Subject: Hand-operated gate valve for our pump stations

We build small coating and analysis chambers, each with a high vacuum pump bolted below or beside it. We need a manual gate valve between the two, so that the pump can keep running while the chamber is vented. We expect to take 400 a year, and aim to pay about 1,100 euros each.

Both sides bolt to ISO-F 63 flanges: 130 mm outside, four M8 screws on a 110 mm circle, and a 70 mm centring ring. Open, it must leave a clear 63 mm passage. There is at most 75 mm between the two flanges. Along the frame, the handle may end no more than 370 mm from the port axis. The valve hangs on its flanges in any attitude, so please keep it under 7.5 kg.

The chambers run down to 1e-8 mbar and are baked at 150 °C. No grease may reach the vacuum. Shut, the valve must hold 1 bar from either side. Our operators equalise the pressures to within 30 mbar before they open it.

It is worked by hand, clockwise to shut, in no more than 8 turns and with no more than 2.5 N·m. It must stay open or shut when let go, and show from outside which it is. Somebody will twist it hard against the end of its travel, so it should survive 5 N·m there.

We cycle it about 2,500 times a year and want to renew seals no more than once a year. That has to be possible with the valve body still bolted in the line.

# The design

## What the brief loads and limits

The valve needs a disc that covers a 63 mm port and then leaves it completely. I take a 63.5 mm bore and a gate O-ring of 65 x 3.5 mm, which seals on a mean diameter of 68.5 mm.

- Pressure on the shut gate: π/4 × 68.5² mm² × 0.1 N/mm² = 370 N, either way.
- Opening at 30 mbar: 3,685 mm² × 0.003 N/mm² = 11 N.
- Seating the ring: about 1,000 N, an estimate to be tested. With reverse pressure added and no relaxation, gate and carriage carry about 1.4 kN.
- Wear: 2,500 cycles a year.

## Getting the gate across, then down

| Question | Option | Result |
|---|---|---|
| Sealing motion | Slide the ring along the seat | 2 × 72 mm × 2,500 = 360 m of rubbing a year; rejected |
| | Carry the gate clear, then press it down | Chosen |
| Drive | Stem pushes the carriage directly | 73 mm of stem: 18 turns at 4 mm lead. Eight turns need a 9 mm lead, steep enough for the seal to drive a 14 mm screw back; rejected |
| | Short stem with multiplying links | 25.7 mm of stem moves the carriage 73 mm; chosen |
| Stem seal | Sliding O-ring | 2 × 25.7 mm × 2,500 = 129 m a year, carrying air and grease inward; rejected |
| | Welded bellows | Chosen; the short stroke keeps it 16.5 mm long open, 42.2 mm shut |
| Body | Milled from solid | 181 × 95.6 × 32 mm of cavity is 4.4 kg of chips; rejected on price |
| | Casting with 6 mm walls | About 1.2 kg more than 3 mm walls, which uses up nearly all the mass allowance; rejected |
| | Welded 3 mm sheet | Chosen |

## A carriage that folds at the end wall

The gate hangs on a central pin between a front and a rear carriage. Four 31.4 mm wheels run in the 32 mm deep case. When the front wheels meet the end wall, further push folds the carriage and moves the gate 2.2 mm onto its seat. The wheels pass the reaction to the opposite wall.

The links between rear axle and central pin are 10.5 mm long, and the front arm is 24.5 mm. Shut, they stand at 37.6° and 15.1°, so the gate force is tan 37.6° + tan 15.1° = 1.04 times the push. The 1.4 kN case therefore needs about 1.3 kN along the case.

The ring stands 3.5 − 2.55 = 0.95 mm out of its dovetail groove. It travels 2.2 − 0.95 = 1.25 mm above the seat, or 0.65 mm if the wheels lean across their 0.6 mm play. Shut, the gate's face stops on the metal seat at 0.95 / 3.5 = 27% squeeze. I estimate that 21% remains with all pin play taken up.

A torsion spring round the central pin keeps the gate lifted. Its estimated 70 to 85 N exceeds the 11 N at opening; how hard the ring sticks to the seat after a bake has to be measured.

## Links that lock without the hand

Two 72 mm upper links swing on an anchor on the bonnet plate. The stem link drives them 33 mm from that pivot, so their far ends move more than the stem. A 45 mm lower link pushes the rear carriage. Shut, the knee stands 3° past straight and a dog on the lower link rests on a stop pin. The seal then holds without stem force.

The slanting lower link also pushes sideways, so two 20 mm rollers run on the edge bands. A shim under the anchor is chosen for each gauged case. A 0.05 mm step changes the squeeze by 1.4%.

## The screw, and who holds its torque

The 14 mm trapezoidal screw has two starts and 4 mm lead: 25.7 / 4 = 6.4 turns. One start at the same 2 mm pitch would take 12.9. A left-hand thread makes clockwise shut.

Air in the bellows pushes the stem towards shut with π/4 × 24² × 0.1 = 45 N. Open, the bellows is squeezed from its free 38 mm to 16.5 mm and adds its spring force, which its maker has yet to give. The 5.6° lead angle is close to the friction angle of greased bronze, so an FKM ring drags on the bearing housing and holds the knob where it is left.

A cross pin runs in a slotted bronze bush and takes the screw's torque. The bellows' fixed end is welded to a plug that is free to turn, so the bellows can't be held twisted. Screw, nut and bearings stay in room air, where grease is allowed. Shut, the screw's hub shows in a window in the tube; open, the screw's tip shows in the knob.

## A thin case with a seat that stays flat

Taken as a clamped strip 95.6 mm wide, a 3 mm wall sees 0.1 × 95.6² / (2 × 3²) = 51 MPa under vacuum and bends in by about 0.05 mm. The seat is the inner end of the thick port flange, not the wall, and is faced and lapped after welding. Flanges and tube are sealed on the vacuum side and only stitched outside, so no gap is trapped between two welds. The corners are fused right through.

The bonnet comes off with eight screws and takes the whole mechanism with it. Two dowels on one side make it fit only one way round.

## Pieces and processes at 400 a year

| Pieces | Material | Process and what it asks |
|---|---|---|
| Case walls, edge bands | 304 | Laser, one bend per band; inside radius of one thickness, edges milled |
| Port flanges, tube, drive flange, plug, stem disc | 304 | Turned; weld ledges or lips, stock on the seat |
| Body flange, bonnet plate | 304 | Milled from plate; rounded inside corners |
| Carriages | 304 | Milled; pin holes reamed |
| Gate | 304 | Turned, then its boss milled to two lugs |
| Backing plate, shim | 304 | Laser cut |
| Posts, crank rod | 304 | Turned from bright bar |
| Stem, wheels, rollers | 17-4PH | Turned |
| Pivot pins | 17-4PH | Turned, hardened, ground and coated |
| Stem, upper and lower links | 17-4PH | Laser cut, holes reamed |
| Carriage links | 304 | Laser cut, holes reamed |
| Anchor boss | 17-4PH | Milled |
| Lead screw | 304 | Turned; thread relief |
| Nut, guide bush | Phosphor bronze | Turned |
| Housing, knob | Aluminium 6061-T6 | Turned, anodised black |
| Bellows | AM-350 foil, listed as 316L | Stamped diaphragms, edge welded |
| Return spring | 301 spring steel | Coiled |

Bought parts are two 6905 bearings, FKM O-rings, screws, dowels, the hardened cross pin and E-rings.

## Building it

1. Weld flanges, walls, bands, body flange and posts. Then machine the bonnet joint, lap the seat, polish, and press in the dowels.
2. Weld the tube to the bonnet plate, slip on the backing plate and weld on the drive flange.
3. Weld stem, disc, bellows and plug into a cartridge. Add the plug's O-ring, bush and screw, and slide it into the tube.
4. Pin the stem link to the stem. Fit nut, bearings, housing and knob.
5. Pin carriage and gate together. Gauge the case, fit shim and anchor, and join the links.
6. Slide the mechanism in, tighten crosswise, cycle and helium test.

## Check against the brief

| Target | Verdict |
|---|---|
| ISO-F 63 both sides | Met: 130 mm, four M8 on 110 mm, 70 mm recess |
| Clear 63 mm passage | Met: 63.5 mm; the open gate's edge stands 1.75 mm behind it |
| 75 mm between flanges | Met: 63.4 mm, about 71.2 mm with a 3.9 mm gap at each centring ring |
| 370 mm to the handle's end | Met: 328 mm |
| 7.5 kg | Met: 6.2 kg |
| Any attitude | To be tested; wheels and rollers guide the carriage both ways |
| 1e-8 mbar, 150 °C bake | To be tested; FKM seals |
| No grease in vacuum | Met: pivots run dry, greased parts lie on the air side of bellows and plug |
| 1 bar either way | To be tested |
| Opening at 30 mbar | To be tested: 11 N against an estimated 70 N or more |
| 8 turns, clockwise to shut | Met: 6.4 |
| 2.5 N·m | To be tested; estimate 1.5 N·m |
| Stays put when let go | Shut, locked 3° past centre; open, the drag ring is to be tested |
| Shows its state | Met: window and knob |
| 5 N·m at the stops | Not met yet: the shut stop overloads a bearing, see below |
| 2,500 cycles a year | To be tested |
| Seals renewed in the line | Open until the buyer confirms the room to draw the bonnet out: gate and bonnet rings come out with the bonnet, the plug's ring once the stem is unpinned and the drive is off |
| 1,100 euros | Not costed; sheet case, laser-cut links and standard bought parts serve it |

The trade-offs are mine. Each case has to be gauged for its shim. Dry pivots depend on hard, coated pins; the coating isn't in the model yet. Removing the bonnet needs about 116 mm of free room beyond the handle, so 444 mm from the port axis; I have to ask the buyer for the 74 mm past his 370 mm. At 5 N·m the screw can push with about 3.8 kN (friction 0.1). That bends the 3 mm drive flange to 3,800 × 7 / (π × 38) / (3²/6) = 149 MPa on average. 304 yields at about 210 MPa, so the peaks at the four screws must be worked out before release. One 6905 bearing also takes the whole thrust. Its static rating is about 4.5 kN, and catalogues allow so thin a series only about a quarter of that as pure thrust, 1.1 kN, so a thrust bearing must be added. I would watch both first in the stop test.

design.py (build123d, millimetres) builds the pieces and their assembly, and ends with product, the parts list, where each made piece names the folder of its shop programs. Its other words: bodies: what moves as one, the first standing still; joins: how the copies of a body hold; joints: a tree, each at 0 in the pose drawn; stops: copies that meet at the end of a range; loops: pins that close a linkage; couples: gears, screws, belts and cables; followers: pushed along until they touch; springs: their two ends; order: each copy with the way it comes from, and how far; show: about six seconds of the product at work; stands: false if it is held, hung or bolted down; mounted: what a wall, door or bench holds; yearly: how many are made in a year; spec: the ratings, loads, sizes and flows of such a product; lead: screwed in along its way; aside: pushed off its place meanwhile. Part 1 of 2:

FILE: design.py
from math import acos, asin, atan2, cos, degrees, hypot, radians, sin, sqrt, tan

from build123d import *


# Ports: ISO 1609, ISO-F 63
FLANGE_D, FLANGE_T, FLANGE_EDGE, BORE = 130, 12.7, 0.8, 63.5
RECESS_D, RECESS_H = 70, 4.5  # takes the ISO 63 centring ring
PORT_PCD, PORT_THREAD = 110, 8
SEAT_D, SEAT_PROUD, SEAT_SPIGOT_D, PORT_SPIGOT_D = 74, 0.5, 78.5, 68
POST_D, POST_X, POST_Z = 8, 13.5, 58
AXIS_Z = FLANGE_D / 2  # heights below count from the port axis
EDGE, WELD_FIT = 0.5, 0.1
BEAD = 1  # room for an inside weld, below the faces that run or seal
STITCH_D, STITCH_FROM, STITCH_L, STITCH_START, STITCH_ARC = 2.4, 18, 21.5, 12, 22

# Case: two flat walls welded to bent edge bands
CASE_W, CASE_T, CASE_R = 101.6, 38, 2
WALL, BEND_R = 3, 3
INNER_W, INNER_T = CASE_W - 2 * WALL, CASE_T - 2 * WALL
END_X, BODY_X = -39.5, 138.5  # inside of the end wall, back of the body flange
SOCKET_H, SOCKET_PLAY, MOUTH_R, MOUTH_LEDGE = 3, 0.4, 2.5, 1.2
CASE_FROM, CASE_TO = END_X - WALL, BODY_X + SOCKET_H

# Bonnet
PLATE_L, PLATE_W, PLATE_R, BACKING_R = 127, 70, 3, 1
BODY_T, BONNET_T, BACKING_T = 9.5, 10, 3
JOINT_X = BODY_X + BODY_T
BACKING_X = JOINT_X + BONNET_T
SCREW_D, SCREW_CLEAR, BONNET_SCREW_L, HOUSING_SCREW_L = 6, 6.6, 20, 12
BONNET_HOLES = [(u, v) for u in (-45, 0, 45) for v in (-27, 27)] + [(-57.5, 0), (57.5, 0)]
NOTCH_W, NOTCH_H = 8, 1.2
DOWELS, DOWEL_D, DOWEL_L, DOWEL_OUT, DOWEL_CLEAR = [(-30, -27), (30, -27)], 4, 14, 4.5, 4.1  # the bonnet fits one way round only
SEAL_L, SEAL_W, SEAL_R, SEAL_CORD, SEAL_GROOVE_W, SEAL_GROOVE_H = 103, 40, 7, 2.62, 3.4, 2
TUBE_SOCKET_H, BACKING_HOLE = 1, 44
STEM_Z, TUBE_D, WINDOW_X, WINDOW_D = 26.5, 38, 220, 8
TUBE_BORE, PLUG_BORE, GUIDE_BORE, LEAD_IN = 32, 34, 35, 1.4
THROAT_D = TUBE_BORE + 2 * BEAD
PLUG_X, PLUG_T, PLUG_NECK, PLUG_PLAY = 197.5, 8.5, 2.5, 0.3
PLUG_RING_BORE, PLUG_CORD, PLUG_ROOT_D, PLUG_GROOVE_AT, PLUG_GROOVE_W = 30, 2, 31, 4, 2.7

# Hand drive
DRIVE_X, DRIVE_T, DRIVE_D, DRIVE_PCD, HOUSING_L = 238, 3, 64, 52, 33.5
DRIVE_SOCKET_H, REGISTER_H, SHOULDER_D = 2, 1.5, 37
HOUSING_X = DRIVE_X + DRIVE_T
TUBE_X = BACKING_X - TUBE_SOCKET_H
TUBE_L = DRIVE_X + DRIVE_SOCKET_H - TUBE_X
HOUSING_TAP_H, HOUSING_DRILL_H = 11, 14
KNOB_X, KNOB_D, KNOB_L, KNOB_EDGE, KNURL_TEETH, KNURL_H = 275.5, 65, 14.5, 1, 150, 0.4
SET_X, SET_D, SET_L = 283, 8, 16
KNOB_GAP = KNOB_X - HOUSING_X - HOUSING_L
NECK_D, NECK_L, DRAG_BORE, DRAG_CORD, DRAG_ROOT_D, DRAG_GROOVE_W = 36.7, 4.5, 34, 1.5, 34.3, 2
ROD_D, ROD_R, ROD_ANGLE = 9.5, 24, -79
ROD_L, ROD_STUD_L = 38, 11
BEARING_BORE, BEARING_RACE, BEARING_D, BEARING_W, END_PLAY = 25, 30.5, 42, 9, 0.2  # 6905
JOURNAL_D = 25.01  # k6 in the inner rings
NUT_X = HOUSING_X + REGISTER_H
NUT_L, COLLAR_D, COLLAR_W, NUT_THREAD_L, NUT_CLEAR, FLAT_H, FLAT_L = 46, 29, 10, 18, 15, 0.5, 11
JOURNAL_L = 2 * BEARING_W + COLLAR_W
HOUSING_BORE_H = REGISTER_H + JOURNAL_L + END_PLAY
THREAD_D, PITCH, STARTS = 14, 2, 2  # Tr14 x 4 (P2) left hand, so that clockwise shuts
SCREW_ROOT_D, NUT_ROOT_D, ROOT_W, FLANK = 11.5, 14.5, 0.7, 15
HUB_D, HUB_L, HUB_BORE_H, SCREW_L, RELIEF_D, RELIEF_L = 16, 11, 8, 54, 11, 6
CROSS_PIN_D, CROSS_PIN_HOLE, CROSS_PIN_L, CROSS_PIN_AT, CROSS_PIN_X = 4, 3.98, 30, 4.5, 240

# Stem, bellows and bush
STEM_D, RUN_FIT, FORK_D, FORK_BACK, DISC_T = 10, 0.04, 16, 10, 3
BELLOWS_D, BELLOWS_BORE, BELLOWS_FREE = 30, 18, 38
LIP_T, LIP_ROOT_D, LIP_RELIEF = 0.3, 27, 1.2  # weld lips for the bellows' end diaphragms
BUSH_D, BUSH_L, GUIDE_FIT, GUIDE_FLOOR, GUIDE_ROOM, GUIDE_SLOT = 15, 24, 0.08, 2.8, 17, 4.05
TAB_D, TAB_W, TAB_T, TAB_R, GUIDE_RECESS_D, SIGHT_D, VENT_D, VENT_R = 41.5, 10, 1.4, 1, 33, 14, 3, 9.5

# Pins and links
PIN_HOLE, PIN_D, HEAD_D, HEAD_T, PIN_TAIL, PIN_EDGE = 5, 4.97, 8, 1.5, 1.5, 0.3
CLIP_BORE, CLIP_D, CLIP_T, CLIP_GROOVE = 4, 9, 0.7, 0.75  # DIN 6799
THIN, THICK, SIDE_PLAY, EYE_R = 3, 6, 0.2, 5.5
FORK_GAP = THICK + 2 * SIDE_PLAY
FORK_W = FORK_GAP + 2 * THIN
UPPER_L, UPPER_BELLY, DRIVE_ARM, LOWER_L, STEM_LINK_L, STEM_LINK_W = 72, 3, 33, 45, 40, 10
STOP_ARM, DOG_L, DOG_W, OVER_CENTRE = 13, 16, 11, 3
ANCHOR_Z, BASE_L, BASE_W, BASE_T, BASE_R, SHIM_T = 41.5, 32, 12, 5, 3, 0.5
BASE_HOLES, BASE_SCREW_D, BASE_SCREW_L, BASE_CLEAR = [(2, -12), (2, 12)], 4, 10, 4.3
BASE_PITCH, BASE_TAP_H, BASE_DRILL_H = 0.7, 6, 7.2

# Gate and carriage
GATE_D, GATE_T, GATE_X, LIFT = 77, 4.4, 72, 2.2
RING_BORE, RING_CORD, DOVETAIL_W, DOVETAIL_H, DOVETAIL_ANGLE, DOVETAIL_R = 65, 3.5, 6.3, 2.55, 55, 0.2
DROP_D, DROP_R = 7, 30.5
LUG_H, LUG_IN, LUG_OUT, KNUCKLE, KNUCKLE_R = 5, 10, 16, 4.5, 4
TOGGLE_L, FRONT_L, CARRIAGE_HALF, ARM_OUT, CORNER_R = 10.5, 24.5, 39, 27, 3.2
REAR_BAR, FRONT_BAR, NOSE_X = (7.5, 32.5), (-17.5, -10.5), -13
PUSH_X, SLOT_L, HEAD_SINK_D = 16, 26, 10  # the lower link's pin, behind the rear axle
ROLLER_D, ROLLER_X, ROLLER_PLAY, CHEEK_X, CHEEK_HALF = 20, 26.5, 0.4, 20, 44
WHEEL_D, WHEEL_W, WHEEL_BORE, WHEEL_PLAY, AXLE_D, BUTTON_D = 31.4, 6.5, 7, 0.1, 6.97, 10
WIRE, COIL_R, COIL_PITCH, COILS, FOOT_R, FOOT_L, PRELOAD = 2, 5, 2.2, 7, 4, 4, 60
TOGGLE_IN = LUG_OUT + SIDE_PLAY
ARM_IN = TOGGLE_IN + THIN + SIDE_PLAY
WHEEL_IN = CARRIAGE_HALF + WHEEL_PLAY
BUTTON_IN = WHEEL_IN + WHEEL_W + WHEEL_PLAY
ROLLER_Z = (INNER_W - ROLLER_D) / 2
ROLLERS = [(ROLLER_X, -ROLLER_Z), (ROLLER_X, ROLLER_Z - ROLLER_PLAY)]  # the locked links press the lower one on the case, so all play is at the upper one


def leg(long, side):
    return sqrt(long**2 - side**2)


def polar(start, length, angle):
    return start[0] + length * cos(radians(angle)), start[1] + length * sin(radians(angle))


def heading(start, end):
    return degrees(atan2(end[1] - start[1], end[0] - start[0])) % 360


# The carriage, open and shut: the wheels run on the wall opposite the seat
# Shut, the seat stops the gate's face at 27% of squeeze; with the play of all pins taken up, 21% is left
AXLE_Y = (INNER_T - WHEEL_D) / 2
GATE_Y = -INNER_T / 2 + SEAT_PROUD + LIFT
PIVOT_Y = GATE_Y + GATE_T + LUG_H
RISE = AXLE_Y - PIVOT_Y
REAR_X, FRONT_X = GATE_X + leg(TOGGLE_L, RISE), GATE_X - leg(FRONT_L, RISE)
REAR_SHUT_X = END_X + WHEEL_D / 2 + leg(FRONT_L, RISE + LIFT) + leg(TOGGLE_L, RISE + LIFT)
TOGGLE_OPEN, TOGGLE_SHUT = (degrees(asin(rise / TOGGLE_L)) for rise in (RISE, RISE + LIFT))
FRONT_OPEN, FRONT_SHUT = (degrees(asin(rise / FRONT_L)) for rise in (RISE, RISE + LIFT))
NOSE_H = (LUG_H - NOSE_X * sin(radians(FRONT_OPEN))) / cos(radians(FRONT_OPEN))
REST_H = -(GATE_Y + GATE_T)

# The linkage: shut, the knee stands just past the line from anchor to carriage
LOCKED_L = hypot(*polar((UPPER_L, 0), LOWER_L, OVER_CENTRE))
ANCHOR = (REAR_SHUT_X + PUSH_X + leg(LOCKED_L, ANCHOR_Z), ANCHOR_Z)
ANCHOR_REACH = JOINT_X - SHIM_T - ANCHOR[0]
TRAVEL = REAR_X + PUSH_X - ANCHOR[0] + leg(UPPER_L + LOWER_L, ANCHOR_Z)  # to dead centre


def linkage(rear_x, side):
    """The upper links' angle and the stem pin's x, for a place of the carriage."""
    push = (rear_x + PUSH_X, 0)
    span = hypot(ANCHOR[0] - push[0], ANCHOR_Z)
    angle = heading(ANCHOR, push) + side * degrees(acos((UPPER_L**2 + span**2 - LOWER_L**2) / (2 * UPPER_L * span)))
    x, z = polar(ANCHOR, DRIVE_ARM, angle)
    return angle, x + leg(STEM_LINK_L, STEM_Z - z)


UPPER_OPEN, STEM_X = linkage(REAR_X, 1)
_, STEM_SHUT_X = linkage(REAR_SHUT_X, -1)
STROKE = STEM_X - STEM_SHUT_X
KNOB_TURN = 360 * STROKE / (PITCH * STARTS)
DRIVE_PIN, STOP_PIN, KNEE = (polar(ANCHOR, arm, UPPER_OPEN) for arm in (DRIVE_ARM, UPPER_L - STOP_ARM, UPPER_L))
STEM_PIN, PUSH_PIN = (STEM_X, STEM_Z), (REAR_X + PUSH_X, 0)
UPPER_HOLES = [(arm, 0) for arm in (0, DRIVE_ARM, UPPER_L - STOP_ARM, UPPER_L)]
HUB_X = CROSS_PIN_X - CROSS_PIN_AT
STEM_L = HUB_X + HUB_BORE_H - EDGE - STEM_X
NUT_MOUTH_H = HUB_X + HUB_L - NUT_X  # open, the screw's hub stops on its floor
BELLOWS_X = STEM_X + FORK_BACK + DISC_T
BELLOWS_L = PLUG_X - BELLOWS_X
GUIDE_X = PLUG_X + PLUG_T + PLUG_PLAY
GUIDE_L = HOUSING_X + TAB_T - GUIDE_X

CUT = Mode.SUBTRACT
ON_BASE = (Align.CENTER, Align.CENTER, Align.MIN)


def disc(d, start, end, mode=Mode.ADD):
    """A cylinder on the z axis of the part in hand."""
    with Locations((0, 0, start)):
        Cylinder(d / 2, end - start, align=ON_BASE, mode=mode)


def rims(part, d, *heights):
    """The circular edges of one diameter at the given heights."""
    circles = part.edges().filter_by(GeomType.CIRCLE)
    return [e for e in circles if abs(2 * e.radius - d) < 1e-3 and any(abs(e.arc_center.Z - z) < 1e-3 for z in heights)]


def cross_hole(d, x=0, z=0, turn=0):
    """A hole right through, along y or turned from it about z."""
    with Locations(Location((x, 0, z), (90, turn, 0))):
        Hole(d / 2)


def thread_grooves(root_d, crest_d, start, end):
    """Turns of the left-hand trapezoidal groove, one at each pitch, so that they make both starts."""
    wide = ROOT_W / 2 + abs(crest_d - root_d) / 2 * tan(radians(FLANK))
    with BuildPart(mode=Mode.PRIVATE) as turn:
        with BuildLine():
            Helix(PITCH * STARTS, PITCH * STARTS, root_d / 2, lefthand=True)
        with BuildSketch(Plane.XZ):
            Polygon((root_d / 2, -ROOT_W / 2), (crest_d / 2, -wide), (crest_d / 2, wide), (root_d / 2, ROOT_W / 2), align=None)
        sweep(is_frenet=True)
    return [Pos(Z=start + n * PITCH) * turn.part for n in range(-STARTS, round((end - start) / PITCH) + 1)]


def case_outline(inset=0):
    """The case seen along the port axis, open toward the bonnet."""
    with BuildSketch() as outline:
        with Locations((CASE_TO, 0)):
            Rectangle(CASE_TO - CASE_FROM - inset, CASE_W - 2 * inset, align=(Align.MAX, Align.CENTER))
        fillet(outline.vertices().group_by(Axis.X)[0], BEND_R + WALL - inset)
    return outline.sketch


def make_edge_band():
    """Both inner edges are bevelled: the corner weld fuses right through the land, and its root fills the bevel."""
    with BuildPart() as band:
        with BuildSketch():
            add(case_outline())
            add(case_outline(WALL), mode=CUT)
            split(bisect_by=Plane.ZX)  # two halves meet at the closed end
        extrude(amount=INNER_T)
        inside = case_outline(WALL).wire()
        chamfer([e for e in band.edges().filter_by(Plane.XY) if inside.distance_to(((e @ 0.5).X, (e @ 0.5).Y)) < 1e-3], BEAD)
    return band.part


def make_side_wall(spigot_d=PORT_SPIGOT_D):
    with BuildPart() as wall:
        Box(2 * CASE_TO, CASE_W, WALL, align=ON_BASE)
        fillet(wall.edges().filter_by(Axis.X).group_by(Axis.Z)[-1], CASE_R)
        extrude(case_outline(), WALL, mode=Mode.INTERSECT)
        Hole((spigot_d + 2 * WELD_FIT) / 2)
    return wall.part


def make_seat_wall():
    return make_side_wall(SEAT_SPIGOT_D)


def make_port_flange(spigot_d=PORT_SPIGOT_D):
    with BuildPart() as flange:
        disc(FLANGE_D, 0, FLANGE_T)
        chamfer(rims(flange, FLANGE_D, 0, FLANGE_T), FLANGE_EDGE)
        disc(spigot_d, BEAD - WALL, 0)  # ends short of the wall's inner face: the seal weld lies on this ledge
        with Locations((0, 0, FLANGE_T)):
            CounterBoreHole(BORE / 2, RECESS_D / 2, RECESS_H)
            with PolarLocations(PORT_PCD / 2, 4, 45):
                CounterSinkHole(PORT_THREAD / 2, (PORT_THREAD + EDGE) / 2, counter_sink_angle=90)
    return flange.part


def make_seat_flange():
    seat = -WALL - SEAT_PROUD
    with BuildPart() as flange:
        add(make_port_flange(SEAT_SPIGOT_D))
        disc(SEAT_D, seat, 0)
        Hole(BORE / 2)
        chamfer(rims(flange, SEAT_D, seat) + rims(flange, BORE, seat), PIN_EDGE)
    return flange.part


def make_straight_stitch():
    """Filler wire, laid in the corner between case and flange and fused there."""
    with BuildPart() as stitch:
        disc(STITCH_D, 0, STITCH_L)
    return stitch.part


def make_curved_stitch():
    with BuildPart() as stitch:
        with BuildSketch(Plane.XZ):
            with Locations(((FLANGE_D + STITCH_D) / 2, STITCH_D / 2)):
                Circle(STITCH_D / 2)
        revolve(axis=Axis.Z, revolution_arc=STITCH_ARC)
    return stitch.part


def make_post():
    with BuildPart() as post:
        disc(POST_D, 0, CASE_T)
        chamfer(rims(post, POST_D, 0, CASE_T), PIN_EDGE)
    return post.part


def make_body_flange():
    with BuildPart() as flange:
        with BuildSketch():
            RectangleRounded(PLATE_L, PLATE_W, PLATE_R)
        extrude(amount=BODY_T)
        chamfer(flange.edges().filter_by(Plane.XY), EDGE)
        with BuildSketch():
            RectangleRounded(CASE_W + 2 * SOCKET_PLAY, CASE_T + 2 * SOCKET_PLAY, CASE_R + SOCKET_PLAY)
        extrude(amount=SOCKET_H, mode=CUT)
        with BuildSketch():  # the mouth leaves a ledge of the case's end for the seal weld, clear of the wheels
            RectangleRounded(INNER_W + 2 * MOUTH_LEDGE, INNER_T + 2 * MOUTH_LEDGE, MOUTH_R)
        extrude(amount=BODY_T, mode=CUT)
        with Locations(*BONNET_HOLES):
            Hole(SCREW_D / 2)
        with Locations(*DOWELS):
            Hole(DOWEL_D / 2)
    return flange.part


def make_bonnet_plate():
    with BuildPart() as plate:
        with BuildSketch():
            RectangleRounded(PLATE_L, PLATE_W, PLATE_R)
        extrude(amount=BONNET_T)
        chamfer(plate.edges().filter_by(Plane.XY), EDGE)
        with BuildSketch():  # O-ring groove
            RectangleRounded(SEAL_L + SEAL_GROOVE_W, SEAL_W + SEAL_GROOVE_W, SEAL_R + SEAL_GROOVE_W / 2)
            offset(amount=-SEAL_GROOVE_W, mode=CUT)
        extrude(amount=SEAL_GROOVE_H, mode=CUT)
        with BuildSketch():  # leak-test notches lead helium to the O-ring
            Rectangle(PLATE_L, NOTCH_W)
            Rectangle(SEAL_L, NOTCH_W, mode=CUT)
        extrude(amount=NOTCH_H, mode=CUT)
        with Locations(*BONNET_HOLES):
            Hole(SCREW_CLEAR / 2)
        with Locations(*DOWELS):
            Hole(DOWEL_CLEAR / 2)
        with Locations((STEM_Z, 0)):
            Hole(THROAT_D / 2)  # the tube's foot is seal welded through here
            disc(TUBE_D + WELD_FIT, BONNET_T - TUBE_SOCKET_H, BONNET_T, CUT)
        with Locations((ANCHOR_Z, 0)):
            with Locations(*BASE_HOLES):
                disc(BASE_SCREW_D, 0, BASE_TAP_H, CUT)
                disc(BASE_SCREW_D - BASE_PITCH, 0, BASE_DRILL_H, CUT)
    return plate.part


def make_backing_plate():
    with BuildPart() as plate:
        with BuildSketch():
            RectangleRounded(PLATE_L, PLATE_W, BACKING_R)
            with Locations(*BONNET_HOLES):
                Circle(SCREW_CLEAR / 2, mode=CUT)
            with Locations((STEM_Z, 0)):
                Circle(BACKING_HOLE / 2, mode=CUT)  # clears the tube's stitch welds
        extrude(amount=BACKING_T)
    return plate.part


def anchor_base():
    with BuildSketch() as base:
        with Locations((-EYE_R, 0)):
            RectangleRounded(BASE_W, BASE_L, BASE_R, align=(Align.MIN, Align.CENTER))
        with Locations(*BASE_HOLES):
            Circle(BASE_CLEAR / 2, mode=CUT)
    return base.sketch


def make_anchor_boss():
    """The thrust of the locked links passes through its base into the bonnet plate."""
    with BuildPart() as boss:
        extrude(anchor_base(), BASE_T)
        Box(2 * EYE_R, THICK, ANCHOR_REACH + EYE_R, align=ON_BASE)
        cross_hole(PIN_HOLE, z=ANCHOR_REACH)
    return boss.part


def make_anchor_shim():
    """Picked from 0.2 to 1 to suit the gauged case: each step of 0.05 adds 1.4% to the gate ring's squeeze."""
    with BuildPart() as shim:
        extrude(anchor_base(), SHIM_T)
    return shim.part


def make_bonnet_tube():
    with BuildPart() as tube:
        disc(TUBE_D, 0, TUBE_L)
        Hole(TUBE_BORE / 2)
        disc(PLUG_BORE, PLUG_X + PLUG_NECK - TUBE_X, TUBE_L, CUT)  # room air holds the plug on this shoulder
        disc(GUIDE_BORE, PLUG_X + PLUG_T - TUBE_X, TUBE_L, CUT)  # the plug's O-ring passes the window unsqueezed
        with Locations((0, 0, PLUG_X + PLUG_T - LEAD_IN - TUBE_X)):
            Cone(PLUG_BORE / 2, GUIDE_BORE / 2, LEAD_IN, align=ON_BASE, mode=CUT)
        with BuildSketch(Plane.XZ):  # window and vent, on the air side of the plug
            with Locations((0, WINDOW_X - TUBE_X)):
                Circle(WINDOW_D / 2)
        extrude(amount=-TUBE_D, mode=CUT)
    return tube.part


def weld_lip(length):
    """A bellows end, from z = 0: a groove leaves a lip thin enough to melt together with the end diaphragm."""
    disc(BELLOWS_D, 0, LIP_T)
    disc(LIP_ROOT_D, LIP_T, LIP_T + LIP_RELIEF)
    disc(BELLOWS_D, LIP_T + LIP_RELIEF, length)


def make_tube_plug():
    """Sealed by an O-ring and not keyed: it draws out with stem and bellows, and can't hold the bellows twisted."""
    with BuildPart() as plug:
        weld_lip(PLUG_NECK)
        disc(PLUG_BORE - GUIDE_FIT, PLUG_NECK, PLUG_GROOVE_AT)
        disc(PLUG_ROOT_D, PLUG_GROOVE_AT, PLUG_GROOVE_AT + PLUG_GROOVE_W)
        disc(PLUG_BORE - GUIDE_FIT, PLUG_GROOVE_AT + PLUG_GROOVE_W, PLUG_T)
        Hole(BELLOWS_BORE / 2)
    return plug.part


def make_drive_flange():
    with BuildPart() as flange:
        disc(DRIVE_D, 0, DRIVE_T)
        chamfer(rims(flange, DRIVE_D, 0), EDGE)
        disc(BEARING_D - RUN_FIT, DRIVE_T, DRIVE_T + REGISTER_H)  # centres the housing and holds the bearing in
        chamfer(rims(flange, BEARING_D - RUN_FIT, DRIVE_T + REGISTER_H), PIN_EDGE)
        Hole(SHOULDER_D / 2)
        disc(TUBE_D + WELD_FIT, 0, DRIVE_SOCKET_H, CUT)
        with Locations((0, 0, DRIVE_T)):  # notches for the guide bush's tabs
            Box(TAB_W, DRIVE_D, REGISTER_H, align=ON_BASE, mode=CUT)
        with PolarLocations(DRIVE_PCD / 2, 4):
            Hole(SCREW_CLEAR / 2)
    return flange.part


def make_stem():
    with BuildPart() as stem:
        disc(FORK_D, -EYE_R, FORK_BACK)
        disc(STEM_D - RUN_FIT, FORK_BACK, STEM_L)
        chamfer(rims(stem, STEM_D - RUN_FIT, STEM_L), EDGE)
        with BuildSketch(Plane.XY.offset(EYE_R + 1)):  # slot and flats of the fork
            with GridLocations(0, (FORK_W + FORK_GAP) / 2, 1, 3):
                Rectangle(2 * FORK_D, FORK_GAP)
        extrude(amount=-FORK_D, mode=CUT)
        cross_hole(PIN_HOLE)
        cross_hole(CROSS_PIN_HOLE, z=CROSS_PIN_X - STEM_X, turn=90)
    return stem.part


def make_stem_disc():
    with BuildPart() as stem_disc:
        weld_lip(DISC_T)
        Hole(STEM_D / 2)
    return stem_disc.part


def make_bellows():
    with BuildPart() as bellows:
        disc(BELLOWS_D, 0, BELLOWS_L)  # a stack of edge-welded diaphragms
        Hole(BELLOWS_BORE / 2)
    return bellows.part


def make_guide_bush():
    """Its nose guides the stem inside the bellows; the cross pin runs in its slot, and its tabs pass the screw's torque to the drive flange."""
    with BuildPart() as bush:
        with BuildSketch(Plane.XY.offset(GUIDE_L - TAB_T)) as tabs:
            Circle(TAB_D / 2)
            Rectangle(TAB_W - RUN_FIT, DRIVE_D, mode=Mode.INTERSECT)
            Circle((GUIDE_BORE - GUIDE_FIT) / 2)
            fillet([v for v in tabs.vertices() if 1 < abs(v.Y) < GUIDE_BORE / 2], TAB_R)
        extrude(amount=TAB_T)
        disc(GUIDE_BORE - GUIDE_FIT, 0, GUIDE_L - TAB_T)
        disc(BUSH_D, -BUSH_L, 0)
        chamfer(rims(bush, BUSH_D, -BUSH_L) + rims(bush, GUIDE_BORE - GUIDE_FIT, 0), EDGE)
        Hole(STEM_D / 2)
        disc(GUIDE_ROOM, GUIDE_FLOOR, GUIDE_L, CUT)
        disc(GUIDE_RECESS_D, GUIDE_L - EDGE, GUIDE_L, CUT)  # clears the bearing's inner ring
        with Locations((0, 0, GUIDE_FLOOR + CROSS_PIN_AT / 2)):
            Box(TAB_D, GUIDE_SLOT, GUIDE_L, align=ON_BASE, mode=CUT)
        cross_hole(SIGHT_D, z=WINDOW_X - GUIDE_X)  # shut, the screw's hub shows in the tube's window
        with Locations((VENT_R, 0)):
            Hole(VENT_D / 2)  # the bellows breathes through here
    return bush.part


def make_lead_screw():
    with BuildPart() as screw:
        disc(HUB_D, 0, HUB_L)
        disc(RELIEF_D, HUB_L, HUB_L + RELIEF_L)
        disc(THREAD_D, HUB_L + RELIEF_L, SCREW_L)
        chamfer(rims(screw, THREAD_D, SCREW_L), (THREAD_D - RELIEF_D) / 2)
        for groove in thread_grooves(SCREW_ROOT_D, THREAD_D + EDGE, HUB_L + RELIEF_L, SCREW_L):
            add(groove, mode=CUT)
        disc(STEM_D, 0, HUB_BORE_H, CUT)
        cross_hole(CROSS_PIN_HOLE, z=CROSS_PIN_AT, turn=90)
    return screw.part


def make_drive_nut():
    with BuildPart() as nut:
        disc(JOURNAL_D, 0, JOURNAL_L)
        disc(BEARING_BORE - RUN_FIT, JOURNAL_L, NUT_L)
        chamfer(rims(nut, JOURNAL_D, 0) + rims(nut, BEARING_BORE - RUN_FIT, NUT_L), EDGE)
        disc(COLLAR_D, BEARING_W, BEARING_W + COLLAR_W)
        Hole((THREAD_D - PITCH) / 2)
        disc(HUB_D + EDGE, 0, NUT_MOUTH_H, CUT)
        disc(NUT_CLEAR, NUT_MOUTH_H + NUT_THREAD_L, NUT_L, CUT)
        for groove in thread_grooves(NUT_ROOT_D, THREAD_D - PITCH - EDGE, NUT_MOUTH_H - PITCH / 2, NUT_MOUTH_H + NUT_THREAD_L):
            add(groove, mode=CUT)
        with Locations((0, BEARING_BORE / 2, NUT_L - FLAT_L)):  # flat for the set screw
            Box(BEARING_BORE, 2 * FLAT_H, FLAT_L, align=ON_BASE, mode=CUT)
    return nut.part


def make_bearing_housing():
    with BuildPart() as housing:
        disc(DRIVE_D, 0, HOUSING_L)
        Hole(SHOULDER_D / 2)
        disc(BEARING_D, 0, HOUSING_BORE_H, CUT)
        chamfer(rims(housing, DRIVE_D, 0, HOUSING_L) + rims(housing, BEARING_D, 0), PIN_EDGE)
        chamfer(rims(housing, SHOULDER_D, HOUSING_L), EDGE)  # leads the drag ring in
        with PolarLocations(DRIVE_PCD / 2, 4):
            disc(SCREW_D, 0, HOUSING_TAP_H, CUT)
            disc(SCREW_D - 1, 0, HOUSING_DRILL_H, CUT)
    return housing.part


def make_knob():
    with BuildPart() as knob:
        disc(KNOB_D, 0, KNOB_L)
        chamfer(rims(knob, KNOB_D, 0, KNOB_L), KNOB_EDGE)
        with BuildSketch():  # straight knurl
            with PolarLocations(KNOB_D / 2 + KNURL_H, KNURL_TEETH):
                RegularPolygon(2 * KNURL_H, 4)
        extrude(amount=KNOB_L, mode=CUT)
        disc(NECK_D, -KNOB_GAP, 0)
        disc(DRAG_ROOT_D, -KNOB_GAP - DRAG_GROOVE_W, -KNOB_GAP)  # the drag ring, greased, keeps the knob from creeping
        disc(NECK_D, -NECK_L, -KNOB_GAP - DRAG_GROOVE_W)
        disc(BEARING_BORE, -NECK_L, NUT_X + NUT_L - KNOB_X, CUT)
        Hole(NUT_CLEAR / 2)  # open, the screw's tip shows here
        with PolarLocations(ROD_R, 1, ROD_ANGLE):
            Hole(SCREW_D / 2)
        with BuildSketch(Plane.XZ):
            with Locations((0, SET_X - KNOB_X)):
                Circle(SET_D / 2)
        extrude(amount=-KNOB_D, mode=CUT)
    return knob.part


def make_crank_rod():
    with BuildPart() as rod:
        disc(ROD_D, 0, ROD_L)
        disc(SCREW_D - 1.4, -2, 0)  # thread relief
        disc(SCREW_D, -ROD_STUD_L, -2)
        chamfer(rims(rod, ROD_D, ROD_L) + rims(rod, SCREW_D, -ROD_STUD_L), FLANGE_EDGE)
    return rod.part


def plain_link(length, width, thickness):
    with BuildPart() as link:
        with BuildSketch():
            SlotCenterPoint((length / 2, 0), (length, 0), width)
        extrude(amount=thickness)
        with Locations((0, 0), (length, 0)):
            Hole(PIN_HOLE / 2)
    return link.part


def make_stem_link():
    return plain_link(STEM_LINK_L, STEM_LINK_W, THICK)


def make_carriage_link():
    return plain_link(TOGGLE_L, 2 * KNUCKLE, THIN)


def make_upper_link():
    with BuildPart() as link:
        with BuildSketch():
            Polygon((0, 0), (DRIVE_ARM, -UPPER_BELLY), (UPPER_L, 0), (DRIVE_ARM, UPPER_BELLY), align=None)
            offset(amount=EYE_R)
        extrude(amount=THIN)
        with Locations(*UPPER_HOLES):
            Hole(PIN_HOLE / 2)
    return link.part


def make_lower_link():
    face = STOP_ARM * sin(radians(OVER_CENTRE)) + PIN_D / 2  # of the dog, where the stop pin meets it
    with BuildPart() as link:
        with BuildSketch() as outline:
            SlotCenterPoint((LOWER_L / 2, 0), (LOWER_L, 0), 2 * EYE_R)
            Polygon((-DOG_L, face), (LOWER_L / 2, face), (LOWER_L / 2, EYE_R), (0, DOG_W), (-DOG_L, face + 4), align=None)
            fillet([v for v in outline.vertices() if v.X < 1 and v.Y > 0], 1.5)
        extrude(amount=THICK)
        with Locations((0, 0), (LOWER_L, 0)):
            Hole(PIN_HOLE / 2)
    return link.part


def make_rear_carriage():
    """z points to the gate, which rests on the bar while it travels; the axles lie along y."""
    front, back = REAR_BAR
    with BuildPart() as carriage:
        with BuildSketch(Plane.XY.offset(-FORK_W / 2)) as plan:
            Polygon((back, 0), (back, CHEEK_HALF), (CHEEK_X, CHEEK_HALF), (CHEEK_X, CARRIAGE_HALF), (-KNUCKLE, CARRIAGE_HALF),
                    (-KNUCKLE, ARM_IN), (front, ARM_IN), (front, 0), align=None)
            mirror(about=Plane.XZ)
            fillet([v for v in plan.vertices() if v.X > ROLLER_X or v.X > 0 and abs(v.Y) < CHEEK_HALF - 1], CORNER_R)
        extrude(amount=FORK_W / 2 + REST_H)
        with Locations((front, 0, KNUCKLE - AXLE_Y)):
            Box(back, INNER_W, REST_H, align=(Align.MAX, Align.CENTER, Align.MIN), mode=CUT)
        fillet(carriage.edges().filter_by(Axis.Y).group_by(Axis.X)[0].group_by(Axis.Z)[-1], KNUCKLE_R)
        with Locations((ROLLER_X - ROLLER_D / 2 - EDGE, 0)):  # the side rollers and the lower link lie between these cheeks
            Box(back, INNER_W, FORK_GAP, align=(Align.MIN, Align.CENTER, Align.CENTER), mode=CUT)
        with BuildSketch(Plane.YZ):  # for the link's eye and the spring's foot
            SlotOverall(SLOT_L, FORK_GAP)
        extrude(amount=back, mode=CUT)
        with Locations(*[(x, y, REST_H) for x, y in [(PUSH_X, 0), *ROLLERS]]):
            CounterBoreHole(PIN_HOLE / 2, HEAD_SINK_D / 2, REST_H - FORK_W / 2)
        cross_hole(PIN_HOLE, z=-AXLE_Y)
    return carriage.part


def front_plan():
    front, back = FRONT_BAR
    tip = -FRONT_L - KNUCKLE
    with BuildSketch() as plan:
        Polygon((back, 0), (back, ARM_IN), (KNUCKLE, ARM_IN), (KNUCKLE, ARM_OUT), (back + 2, ARM_OUT), (front, CARRIAGE_HALF),
                (tip, CARRIAGE_HALF), (tip, TOGGLE_IN), (front, TOGGLE_IN), (front, 0), align=None)
        mirror(about=Plane.XZ)
        fillet(plan.vertices().filter_by_position(Axis.X, front - 1, 0), CORNER_R)
    return plan.sketch


def make_front_carriage():
    """Hinged on the central pin at the origin; the gate rests on the edge of the raised nose."""
    with BuildPart() as carriage:
        with BuildSketch(Plane.XY.offset(-KNUCKLE)):
            add(front_plan())
        extrude(amount=KNUCKLE + NOSE_H)
        with Locations((NOSE_X, 0, KNUCKLE)):
            Box(FRONT_L, INNER_W, NOSE_H, align=(Align.MIN, Align.CENTER, Align.MIN), mode=CUT)
        fillet(carriage.edges().filter_by(Axis.Y).group_by(Axis.X)[-1], KNUCKLE_R)
        cross_hole(PIN_HOLE)
        cross_hole(PIN_HOLE, x=-FRONT_L)
    return carriage.part


def make_gate():
    with BuildPart() as gate:
        disc(GATE_D, 0, GATE_T)
        with BuildSketch(Plane.XZ):  # a dovetail groove keeps the O-ring
            with Locations(((RING_BORE + RING_CORD) / 2, DOVETAIL_H / 2)):
                Trapezoid(DOVETAIL_W, DOVETAIL_H, DOVETAIL_ANGLE, rotation=180)
        revolve(axis=Axis.Z, mode=CUT)
        fillet(gate.edges().group_by(Axis.Z)[0], DOVETAIL_R)
        with Locations((DROP_R, 0)):
            disc(DROP_D, 0, DOVETAIL_H, CUT)  # lets the cutter in and vents the groove
        with BuildSketch(Plane.XY.offset(GATE_T)):
            with GridLocations(0, LUG_IN + LUG_OUT, 1, 2):
                Rectangle(2 * KNUCKLE, LUG_OUT - LUG_IN)
        extrude(amount=LUG_H + KNUCKLE)
        fillet(gate.edges().filter_by(Axis.Y).group_by(Axis.Z)[-1], KNUCKLE_R)
        cross_hole(PIN_HOLE, z=GATE_T + LUG_H)
    return gate.part


def make_wheel(d=WHEEL_D, width=WHEEL_W, bore=WHEEL_BORE):
    with BuildPart() as wheel:
        disc(d, 0, width)
        Hole(bore / 2)
        chamfer(rims(wheel, d, 0, width) + rims(wheel, bore, width), PIN_EDGE)
    return wheel.part


def make_side_roller():
    """Takes the lower link's side thrust to the case's narrow wall."""
    return make_wheel(ROLLER_D, THICK, PIN_HOLE)


def headed_pin(head_d, head_t, grip):
    end = grip + CLIP_GROOVE + PIN_TAIL
    with BuildPart() as pin:
        disc(head_d, -head_t, 0)
        disc(PIN_D, 0, grip)
        disc(CLIP_BORE, grip, grip + CLIP_GROOVE)
        disc(PIN_D, grip + CLIP_GROOVE, end)
        chamfer(rims(pin, PIN_D, end) + rims(pin, head_d, -head_t), PIN_EDGE)
    return pin.part


LINK_GRIP, AXLE_GRIP, CENTRAL_GRIP = FORK_W + SIDE_PLAY, BUTTON_IN - LUG_OUT, ARM_OUT + SIDE_PLAY


def make_link_pin():
    return headed_pin(HEAD_D, HEAD_T, LINK_GRIP)


def make_axle_pin():
    """Its shoulder bears on the carriage, so that its head never pinches the wheel."""
    with BuildPart() as pin:
        add(headed_pin(BUTTON_D, HEAD_T, AXLE_GRIP))
        disc(AXLE_D, 0, BUTTON_IN - CARRIAGE_HALF)
    return pin.part


def make_central_pin():
    end = CENTRAL_GRIP + CLIP_GROOVE + PIN_TAIL
    with BuildPart() as pin:
        disc(PIN_D, 0, CENTRAL_GRIP)
        disc(CLIP_BORE, CENTRAL_GRIP, end - PIN_TAIL)
        disc(PIN_D, end - PIN_TAIL, end)
        chamfer(rims(pin, PIN_D, end), PIN_EDGE)
        mirror(about=Plane.XY)
    return pin.part


def spring_leg(reach, height):
    """Length and slope of a leg from the coil to a foot that lies on a face at this reach and height."""
    centre = (reach, height + WIRE / 2 - FOOT_R)
    length = leg(hypot(*centre), COIL_R + FOOT_R)
    return length, degrees(atan2(centre[1], reach) + atan2(COIL_R + FOOT_R, length))


COIL_OFF = COIL_R - (WIRE + PIN_HOLE) / 2  # the coil bears on the gate's side of the pin
COIL_Y = PIVOT_Y + COIL_OFF
FRONT_LEG = spring_leg(*polar((-FRONT_BAR[1], KNUCKLE), -COIL_OFF, 90 - FRONT_OPEN))
REAR_LEG = spring_leg(REAR_X + REAR_BAR[0] - GATE_X, -FORK_GAP / 2 - COIL_Y)
FRONT_TOE = polar(polar((0, -COIL_OFF), FRONT_BAR[1] - FOOT_L, -FRONT_OPEN), KNUCKLE + WIRE / 2, 90 - FRONT_OPEN)
COIL_START = FRONT_OPEN + FRONT_LEG[1]
COIL_ANGLE = 360 * COILS + COIL_START + REAR_LEG[1]
COIL_H = COIL_PITCH * COIL_ANGLE / 360


def make_return_spring():
    """Torsion spring round the central pin, which lifts the gate with 70 to 85 N: one foot hooks behind the front bar, one lies in the rear bar's slot."""
    with BuildPart() as spring:
        with BuildLine():
            add(Rot(Z=-90 - COIL_START) * Helix(COIL_PITCH, COIL_H, COIL_R, mode=Mode.PRIVATE))
            for (length, slope), place in ((FRONT_LEG, Rot(0, 180, FRONT_OPEN)), (REAR_LEG, Pos(Z=COIL_H))):
                with BuildLine(mode=Mode.PRIVATE) as arm:
                    straight = PolarLine(polar((0, 0), COIL_R, slope - 90), length, slope)
                    bend = JernArc(straight @ 1, straight % 1, FOOT_R, -slope)
                    PolarLine(bend @ 1, FOOT_L, 0)
                add(place * arm.line)
        path = Wire(spring.pending_edges)
        with BuildSketch(Plane(path @ 0, z_dir=path % 0)):
            Circle(WIRE / 2)
        sweep(path=path)
    return spring.part


# Bought parts
def make_cap_screw(length, d=SCREW_D, head=10, key=5):
    with BuildPart() as screw:
        disc(head, 0, d)
        disc(d, -length, 0)
        chamfer(rims(screw, head, d) + rims(screw, d, -length), EDGE)
        with BuildSketch(Plane.XY.offset(d)):
            RegularPolygon(key / 2, 6, major_radius=False)
        extrude(amount=-0.55 * d, mode=CUT)
    return screw.part


def make_knurled_screw(length):
    with BuildPart() as screw:
        add(make_cap_screw(length))
        with BuildSketch():
            with PolarLocations(5.1, 30):
                RegularPolygon(0.25, 4)
        extrude(amount=SCREW_D - 1, mode=CUT)
    return screw.part


def make_anchor_screw():
    with BuildPart() as screw:
        add(make_cap_screw(BASE_SCREW_L, BASE_SCREW_D, 7, 3))
        Hole(0.5)  # vents the blind hole
    return screw.part


def make_set_screw():
    with BuildPart() as screw:
        disc(SET_D, -SET_L, 0)
        chamfer(rims(screw, SET_D, -SET_L), 0.6)
        with BuildSketch():
            RegularPolygon(2, 6, major_radius=False)
        extrude(amount=-6, mode=CUT)
    return screw.part


def make_dowel(d, length):
    with BuildPart() as pin:
        disc(d, 0, length)
        chamfer(rims(pin, d, 0, length), d / 10)
    return pin.part


def make_ring(bore, outside, width):
    with BuildPart() as ring:
        disc(outside, 0, width)
        Hole(bore / 2)
    return ring.part


def make_e_ring():
    with BuildPart() as ring:
        with BuildSketch():
            Circle(CLIP_D / 2)
            Circle(CLIP_BORE / 2, mode=CUT)
            Rectangle(CLIP_D, 0.85 * CLIP_BORE, align=(Align.MIN, Align.CENTER), mode=CUT)
        extrude(amount=CLIP_T)
    return ring.part


def make_o_ring(bore, cord):
    with BuildPart() as ring:
        Torus((bore + cord) / 2, cord / 2)
    return ring.part


def make_bonnet_o_ring():
    path = RectangleRounded(SEAL_L, SEAL_W, SEAL_R).wire()
    with BuildPart() as ring:
        with BuildSketch(Plane(path @ 0, z_dir=path % 0)):
            Circle(SEAL_CORD / 2)
        sweep(path=path)
    return ring.part


def at(x, y=0, z=0):
    return [x, y, AXIS_Z + z]


def along(x, z=STEM_Z):
    """A piece's z along the stem, its x upward."""
    return Location(tuple(at(x, 0, z)), (0, 90, 180))


def across(point, y, angle=0, way=1):
    """A piece's z toward the seat (or away from it) at an x, z point, turned by an angle."""
    return Location(tuple(at(point[0], y, point[1])), (90 * way, 0, angle))


def upright(x, y, z, angle=0, way=1):
    """A piece's z up (or down) the carriage's axles."""
    return Location(tuple(at(x, y, z)), (0, 90 - 90 * way, angle))

PIVOTS = [STEM_PIN, ANCHOR, DRIVE_PIN, STOP_PIN, KNEE, PUSH_PIN, *[(REAR_X + x, z) for x, z in ROLLERS]]
AXLES = [(x, side) for x in (FRONT_X, REAR_X) for side in (1, -1)]

if __name__ == "__main__":
    post, upper_link, carriage_link, wheel = make_post(), make_upper_link(), make_carriage_link(), make_wheel()
    edge_band, straight_stitch, curved_stitch = make_edge_band(), make_straight_stitch(), make_curved_stitch()
    side_roller, dowel, anchor_screw = make_side_roller(), make_dowel(DOWEL_D, DOWEL_L), make_anchor_screw()
    anchor = along(JOINT_X - SHIM_T, ANCHOR_Z) * Rot(X=180)
    link_pin, axle_pin, e_ring = make_link_pin(), make_axle_pin(), make_e_ring()
    bonnet_screw, housing_screw = make_knurled_screw(BONNET_SCREW_L), make_knurled_screw(HOUSING_SCREW_L)
    inner_ring, outer_ring = make_ring(BEARING_BORE, BEARING_RACE, BEARING_W), make_ring(BEARING_RACE + 0.1, BEARING_D, BEARING_W)
    bearings = [along(NUT_X), along(NUT_X + BEARING_W + COLLAR_W)]
    assembly = Compound(children=[
        *[across((0, 0), way * INNER_T / 2, way=way) * edge_band for way in (1, -1)],  # Edge band
        across((0, 0), -INNER_T / 2) * make_seat_wall(),  # Seat wall-1
        across((0, 0), INNER_T / 2, way=-1) * make_side_wall(),  # Side wall-1
        across((0, 0), -CASE_T / 2) * make_seat_flange(),  # Seat flange-1
        across((0, 0), CASE_T / 2, way=-1) * make_port_flange(),  # Port flange-1
        *[across((POST_X, z), CASE_T / 2) * post for z in (POST_Z, -POST_Z)],  # Post
        along(BODY_X, 0) * make_body_flange(),  # Body flange-1
        *[upright(BODY_X - STITCH_D / 2, -way * (CASE_T + STITCH_D) / 2, side * STITCH_FROM, way=side) * straight_stitch for way in (1, -1) for side in (1, -1)],  # Straight stitch
        *[across((0, 0), -way * CASE_T / 2, angle, way) * curved_stitch for way in (1, -1) for angle in (STITCH_START, -STITCH_START - STITCH_ARC)],  # Curved stitch
        *[along(JOINT_X + DOWEL_OUT - DOWEL_L, 0) * Pos(*place) * dowel for place in DOWELS],  # Dowel
        along(JOINT_X, 0) * make_bonnet_plate(),  # Bonnet plate-1
        along(JOINT_X + SEAL_GROOVE_H - SEAL_CORD / 2, 0) * make_bonnet_o_ring(),  # Bonnet O-ring-1
        along(BACKING_X, 0) * make_backing_plate(),  # Backing plate-1
        *[along(BACKING_X + BACKING_T, 0) * Pos(*hole) * bonnet_screw for hole in BONNET_HOLES],  # Bonnet screw
        anchor * make_anchor_boss(),  # Anchor boss-1
        anchor * Pos(Z=-SHIM_T) * make_anchor_shim(),  # Anchor shim-1
        *[anchor * Pos(*hole, BASE_T) * anchor_screw for hole in BASE_HOLES],  # Anchor screw
        along(TUBE_X) * make_bonnet_tube(),  # Bonnet tube-1
        along(PLUG_X) * make_tube_plug(),  # Tube plug-1
        along(PLUG_X + PLUG_GROOVE_AT + PLUG_GROOVE_W / 2) * make_o_ring((PLUG_ROOT_D + PLUG_BORE) / 2 - PLUG_CORD, PLUG_CORD),  # Plug O-ring-1
        along(GUIDE_X) * make_guide_bush(),  # Guide bush-1
        along(DRIVE_X) * make_drive_flange(),  # Drive flange-1
        along(BELLOWS_X) * make_bellows(),  # Bellows-1
        along(STEM_X) * make_stem(),  # Stem-1
        along(BELLOWS_X) * Rot(X=180) * make_stem_disc(),  # Stem disc-1
        along(HUB_X) * make_lead_screw(),  # Lead screw-1
        upright(CROSS_PIN_X, 0, STEM_Z - CROSS_PIN_L / 2) * make_dowel(CROSS_PIN_D, CROSS_PIN_L),  # Cross pin-1
        along(NUT_X) * make_drive_nut(),  # Drive nut-1
        *[place * inner_ring for place in bearings],  # Bearing inner ring
        *[place * outer_ring for place in bearings],  # Bearing outer ring
        along(HOUSING_X) * make_bearing_housing(),  # Bearing housing-1
        *[along(DRIVE_X) * place * Rot(Y=180) * housing_screw for place in PolarLocations(DRIVE_PCD / 2, 4)],  # Housing screw
        along(KNOB_X) * make_knob(),  # Knob-1
        along(KNOB_X - KNOB_GAP - DRAG_GROOVE_W / 2) * make_o_ring((DRAG_ROOT_D + SHOULDER_D) / 2 - DRAG_CORD, DRAG_CORD),  # Drag ring-1
        across((SET_X, STEM_Z), FLAT_H - BEARING_BORE / 2 - SET_L) * make_set_screw(),  # Set screw-1
        along(KNOB_X + KNOB_L) * Pos(*polar((0, 0), ROD_R, ROD_ANGLE)) * make_crank_rod(),  # Crank rod-1
        across(DRIVE_PIN, THICK / 2, heading(DRIVE_PIN, STEM_PIN)) * make_stem_link(),  # Stem link-1
        *[across(ANCHOR, y, UPPER_OPEN) * upper_link for y in (-FORK_GAP / 2, FORK_W / 2)],  # Upper link
        across(KNEE, THICK / 2, heading(KNEE, PUSH_PIN)) * make_lower_link(),  # Lower link-1
        *[across(pivot, -FORK_W / 2, way=-1) * link_pin for pivot in PIVOTS],  # Link pin
        *[across(pivot, LINK_GRIP - FORK_W / 2, way=-1) * e_ring for pivot in PIVOTS],  # E-ring
        across((REAR_X, 0), 0) * make_rear_carriage(),  # Rear carriage-1
        *[across(pivot, THICK / 2) * side_roller for pivot in PIVOTS[-2:]],  # Side roller
        across((GATE_X, 0), PIVOT_Y) * Rot(Y=-FRONT_OPEN) * make_front_carriage(),  # Front carriage-1
        *[upright(GATE_X, PIVOT_Y, z, TOGGLE_OPEN) * carriage_link for z in (TOGGLE_IN, -TOGGLE_IN - THIN)],  # Carriage link
        *[upright(x, AXLE_Y, side * WHEEL_IN, way=side) * wheel for x, side in AXLES],  # Wheel
        *[upright(x, AXLE_Y, side * BUTTON_IN, way=-side) * axle_pin for x, side in AXLES],  # Axle pin
        *[upright(x, AXLE_Y, side * LUG_OUT, -90, -side) * e_ring for x, side in AXLES],  # E-ring
        upright(GATE_X, PIVOT_Y, 0) * make_central_pin(),  # Central pin-1
        *[upright(GATE_X, PIVOT_Y, side * CENTRAL_GRIP, -90, side) * e_ring for side in (1, -1)],  # E-ring
        upright(GATE_X, COIL_Y, -COIL_H / 2) * make_return_spring(),  # Return spring-1
        across((GATE_X, 0), GATE_Y, way=-1) * make_gate(),  # Gate-1
        across((GATE_X, 0), GATE_Y + DOVETAIL_H - RING_CORD / 2) * make_o_ring(RING_BORE, RING_CORD),  # Gate O-ring-1
    ])


def made(*names, material="stainless steel 304", finish="stainless steel", **more):
    return {name: {"folder": name.lower().replace(" ", "_"), "material": material, "finish": finish, **more} for name in names}


def copies(name, *numbers):
    return [f"{name}-{n}" for n in numbers]


def put(names, way, travel):
    return {"put": [names] if isinstance(names, str) else names, "from": way, "travel": travel}


def joint(name, kind, on, moves, point, axis, **more):
    return {"name": name, "type": kind, "on": on, "moves": moves, "at": point, "axis": axis, **more}


def thread(male, d, pitch, start, end, x=0, y=0):
    return [{"male": male, "d": d, "pitch": pitch, "from": [x, y, start], "to": [x, y, end]}]


def pin_at(pivot):
    return at(pivot[0], 0, pivot[1])


RIGHT, LEFT, BACK, FRONT, UP, DOWN = [1, 0, 0], [-1, 0, 0], [0, 1, 0], [0, -1, 0], [0, 0, 1], [0, 0, -1]
BANDS, WALLS = copies("Edge band", 1, 2), ["Seat wall-1", "Side wall-1"]
PORTS = ["Seat flange-1", "Port flange-1"]
CASE = BANDS + WALLS
STAINLESS = {"material": "stainless steel 304", "finish": "stainless steel"}
STRONG = "stainless steel 17-4PH"
FKM = {"material": "rubber FKM", "finish": "black rubber"}
BEARING = {"bought": "deep groove ball bearing 6905, 25 x 42 x 9, 7.05 kN", "material": "bearing steel 100Cr6", "finish": "ground steel"}
BONNET = ["Bonnet plate-1", "Bonnet tube-1", "Backing plate-1", "Drive flange-1", "Tube plug-1", "Plug O-ring-1", "Bellows-1", "Guide bush-1"]

product = {
    "name": "Manual high vacuum gate valve, ISO-F 63",
    "yearly": 400,
    "pieces": {
        **made("Edge band", "Seat wall", "Side wall", "Post", "Body flange", "Backing plate", "Bonnet tube", "Drive flange", finish="polished stainless steel"),
        **made("Seat flange", "Port flange", "Tube plug", "Stem disc", "Rear carriage", "Front carriage", "Carriage link", "Gate", "Lead screw", "Anchor shim"),
        **made("Straight stitch", "Curved stitch", material="stainless steel 304L"),  # ER308L filler wire
        **made("Bonnet plate", finish="polished stainless steel", threads=[thread(False, BASE_SCREW_D, BASE_PITCH, 0, BASE_TAP_H, ANCHOR_Z + u, v)[0] for u, v in BASE_HOLES]),
        **made("Crank rod", finish="polished stainless steel", threads=thread(True, SCREW_D, 1, -ROD_STUD_L, -2)),
        **made("Drive nut", "Guide bush", material="phosphor bronze", finish="bronze"),
        **made("Link pin", "Axle pin", "Central pin", material=STRONG),
        **made("Stem", "Stem link", "Upper link", "Lower link", "Anchor boss", "Wheel", "Side roller", material=STRONG),  # from stock sold aged, H1025
        **made("Bellows", material="stainless steel 316L"),
        **made("Return spring", material="stainless spring steel 301"),
        **made("Bearing housing", material="aluminium 6061-T6", finish="black anodised aluminium"),
        **made("Knob", material="aluminium 6061-T6", finish="black anodised aluminium", threads=thread(False, SCREW_D, 1, 0, KNOB_L, *polar((0, 0), ROD_R, ROD_ANGLE))),
        "Bonnet screw": {"bought": f"ISO4762 M6x{BONNET_SCREW_L}", **STAINLESS},
        "Housing screw": {"bought": f"ISO4762 M6x{HOUSING_SCREW_L}", **STAINLESS},
        "Set screw": {"bought": f"ISO4026 M{SET_D}x{SET_L}", "finish": "blackened steel"},
        "Anchor screw": {"bought": f"vented socket cap screw M{BASE_SCREW_D} x {BASE_SCREW_L}, A2-70, silver plated", "grams": 2,
                         "threads": thread(True, BASE_SCREW_D, BASE_PITCH, 0, -BASE_SCREW_L), **STAINLESS},
        "Dowel": {"bought": f"ISO2338 {DOWEL_D}x{DOWEL_L}", **STAINLESS},
        "E-ring": {"bought": f"DIN6799 {CLIP_BORE}", "material": "stainless spring steel 301", "finish": "stainless steel"},
        "Cross pin": {"bought": f"hardened dowel pin {CROSS_PIN_D} m6 x {CROSS_PIN_L}, steel, ISO 8734", "material": "hardened steel, 60 HRC", "finish": "ground steel", "grams": 2.96},
        "Bearing inner ring": {**BEARING, "grams": 13},
        "Bearing outer ring": {**BEARING, "grams": 29},
        "Plug O-ring": {"bought": f"ORING {PLUG_RING_BORE}x{PLUG_CORD}", **FKM},
        "Gate O-ring": {"bought": f"ORING {RING_BORE}x{RING_CORD}", **FKM},
        "Drag ring": {"bought": f"ORING {DRAG_BORE}x{DRAG_CORD}", **FKM},
        "Bonnet O-ring": {"bought": "O-ring AS568-152, 82.22 x 2.62, FKM", "grams": 2.7, **FKM},
    },
    "bodies": {
        # Pins and their E-rings turn freely, but each is listed with one of its links
        "frame": CASE,
        "knob": ["Knob-1", "Drag ring-1", "Drive nut-1", "Set screw-1", "Crank rod-1", *copies("Bearing inner ring", 1, 2)],
        "stem": ["Stem-1", "Stem disc-1", "Lead screw-1", "Cross pin-1", "Link pin-1", "E-ring-1"],
        "stem link": ["Stem link-1"],
        "upper links": [*copies("Upper link", 1, 2), *copies("Link pin", 2, 3, 4, 5), *copies("E-ring", 2, 3, 4, 5)],
        "lower link": ["Lower link-1"],
        "rear carriage": ["Rear carriage-1", *copies("Link pin", 6, 7, 8), *copies("Axle pin", 3, 4), *copies("E-ring", 6, 7, 8, 11, 12)],
        "carriage links": copies("Carriage link", 1, 2),
        "front carriage": ["Front carriage-1", "Central pin-1", *copies("Axle pin", 1, 2), *copies("E-ring", 9, 10, 13, 14), "Return spring-1"],
        "gate": ["Gate-1", "Gate O-ring-1"],
        **{f"wheel {n}": [f"Wheel-{n}"] for n in (1, 2, 3, 4)},
        **{f"roller {n}": [f"Side roller-{n}"] for n in (1, 2)},
    },
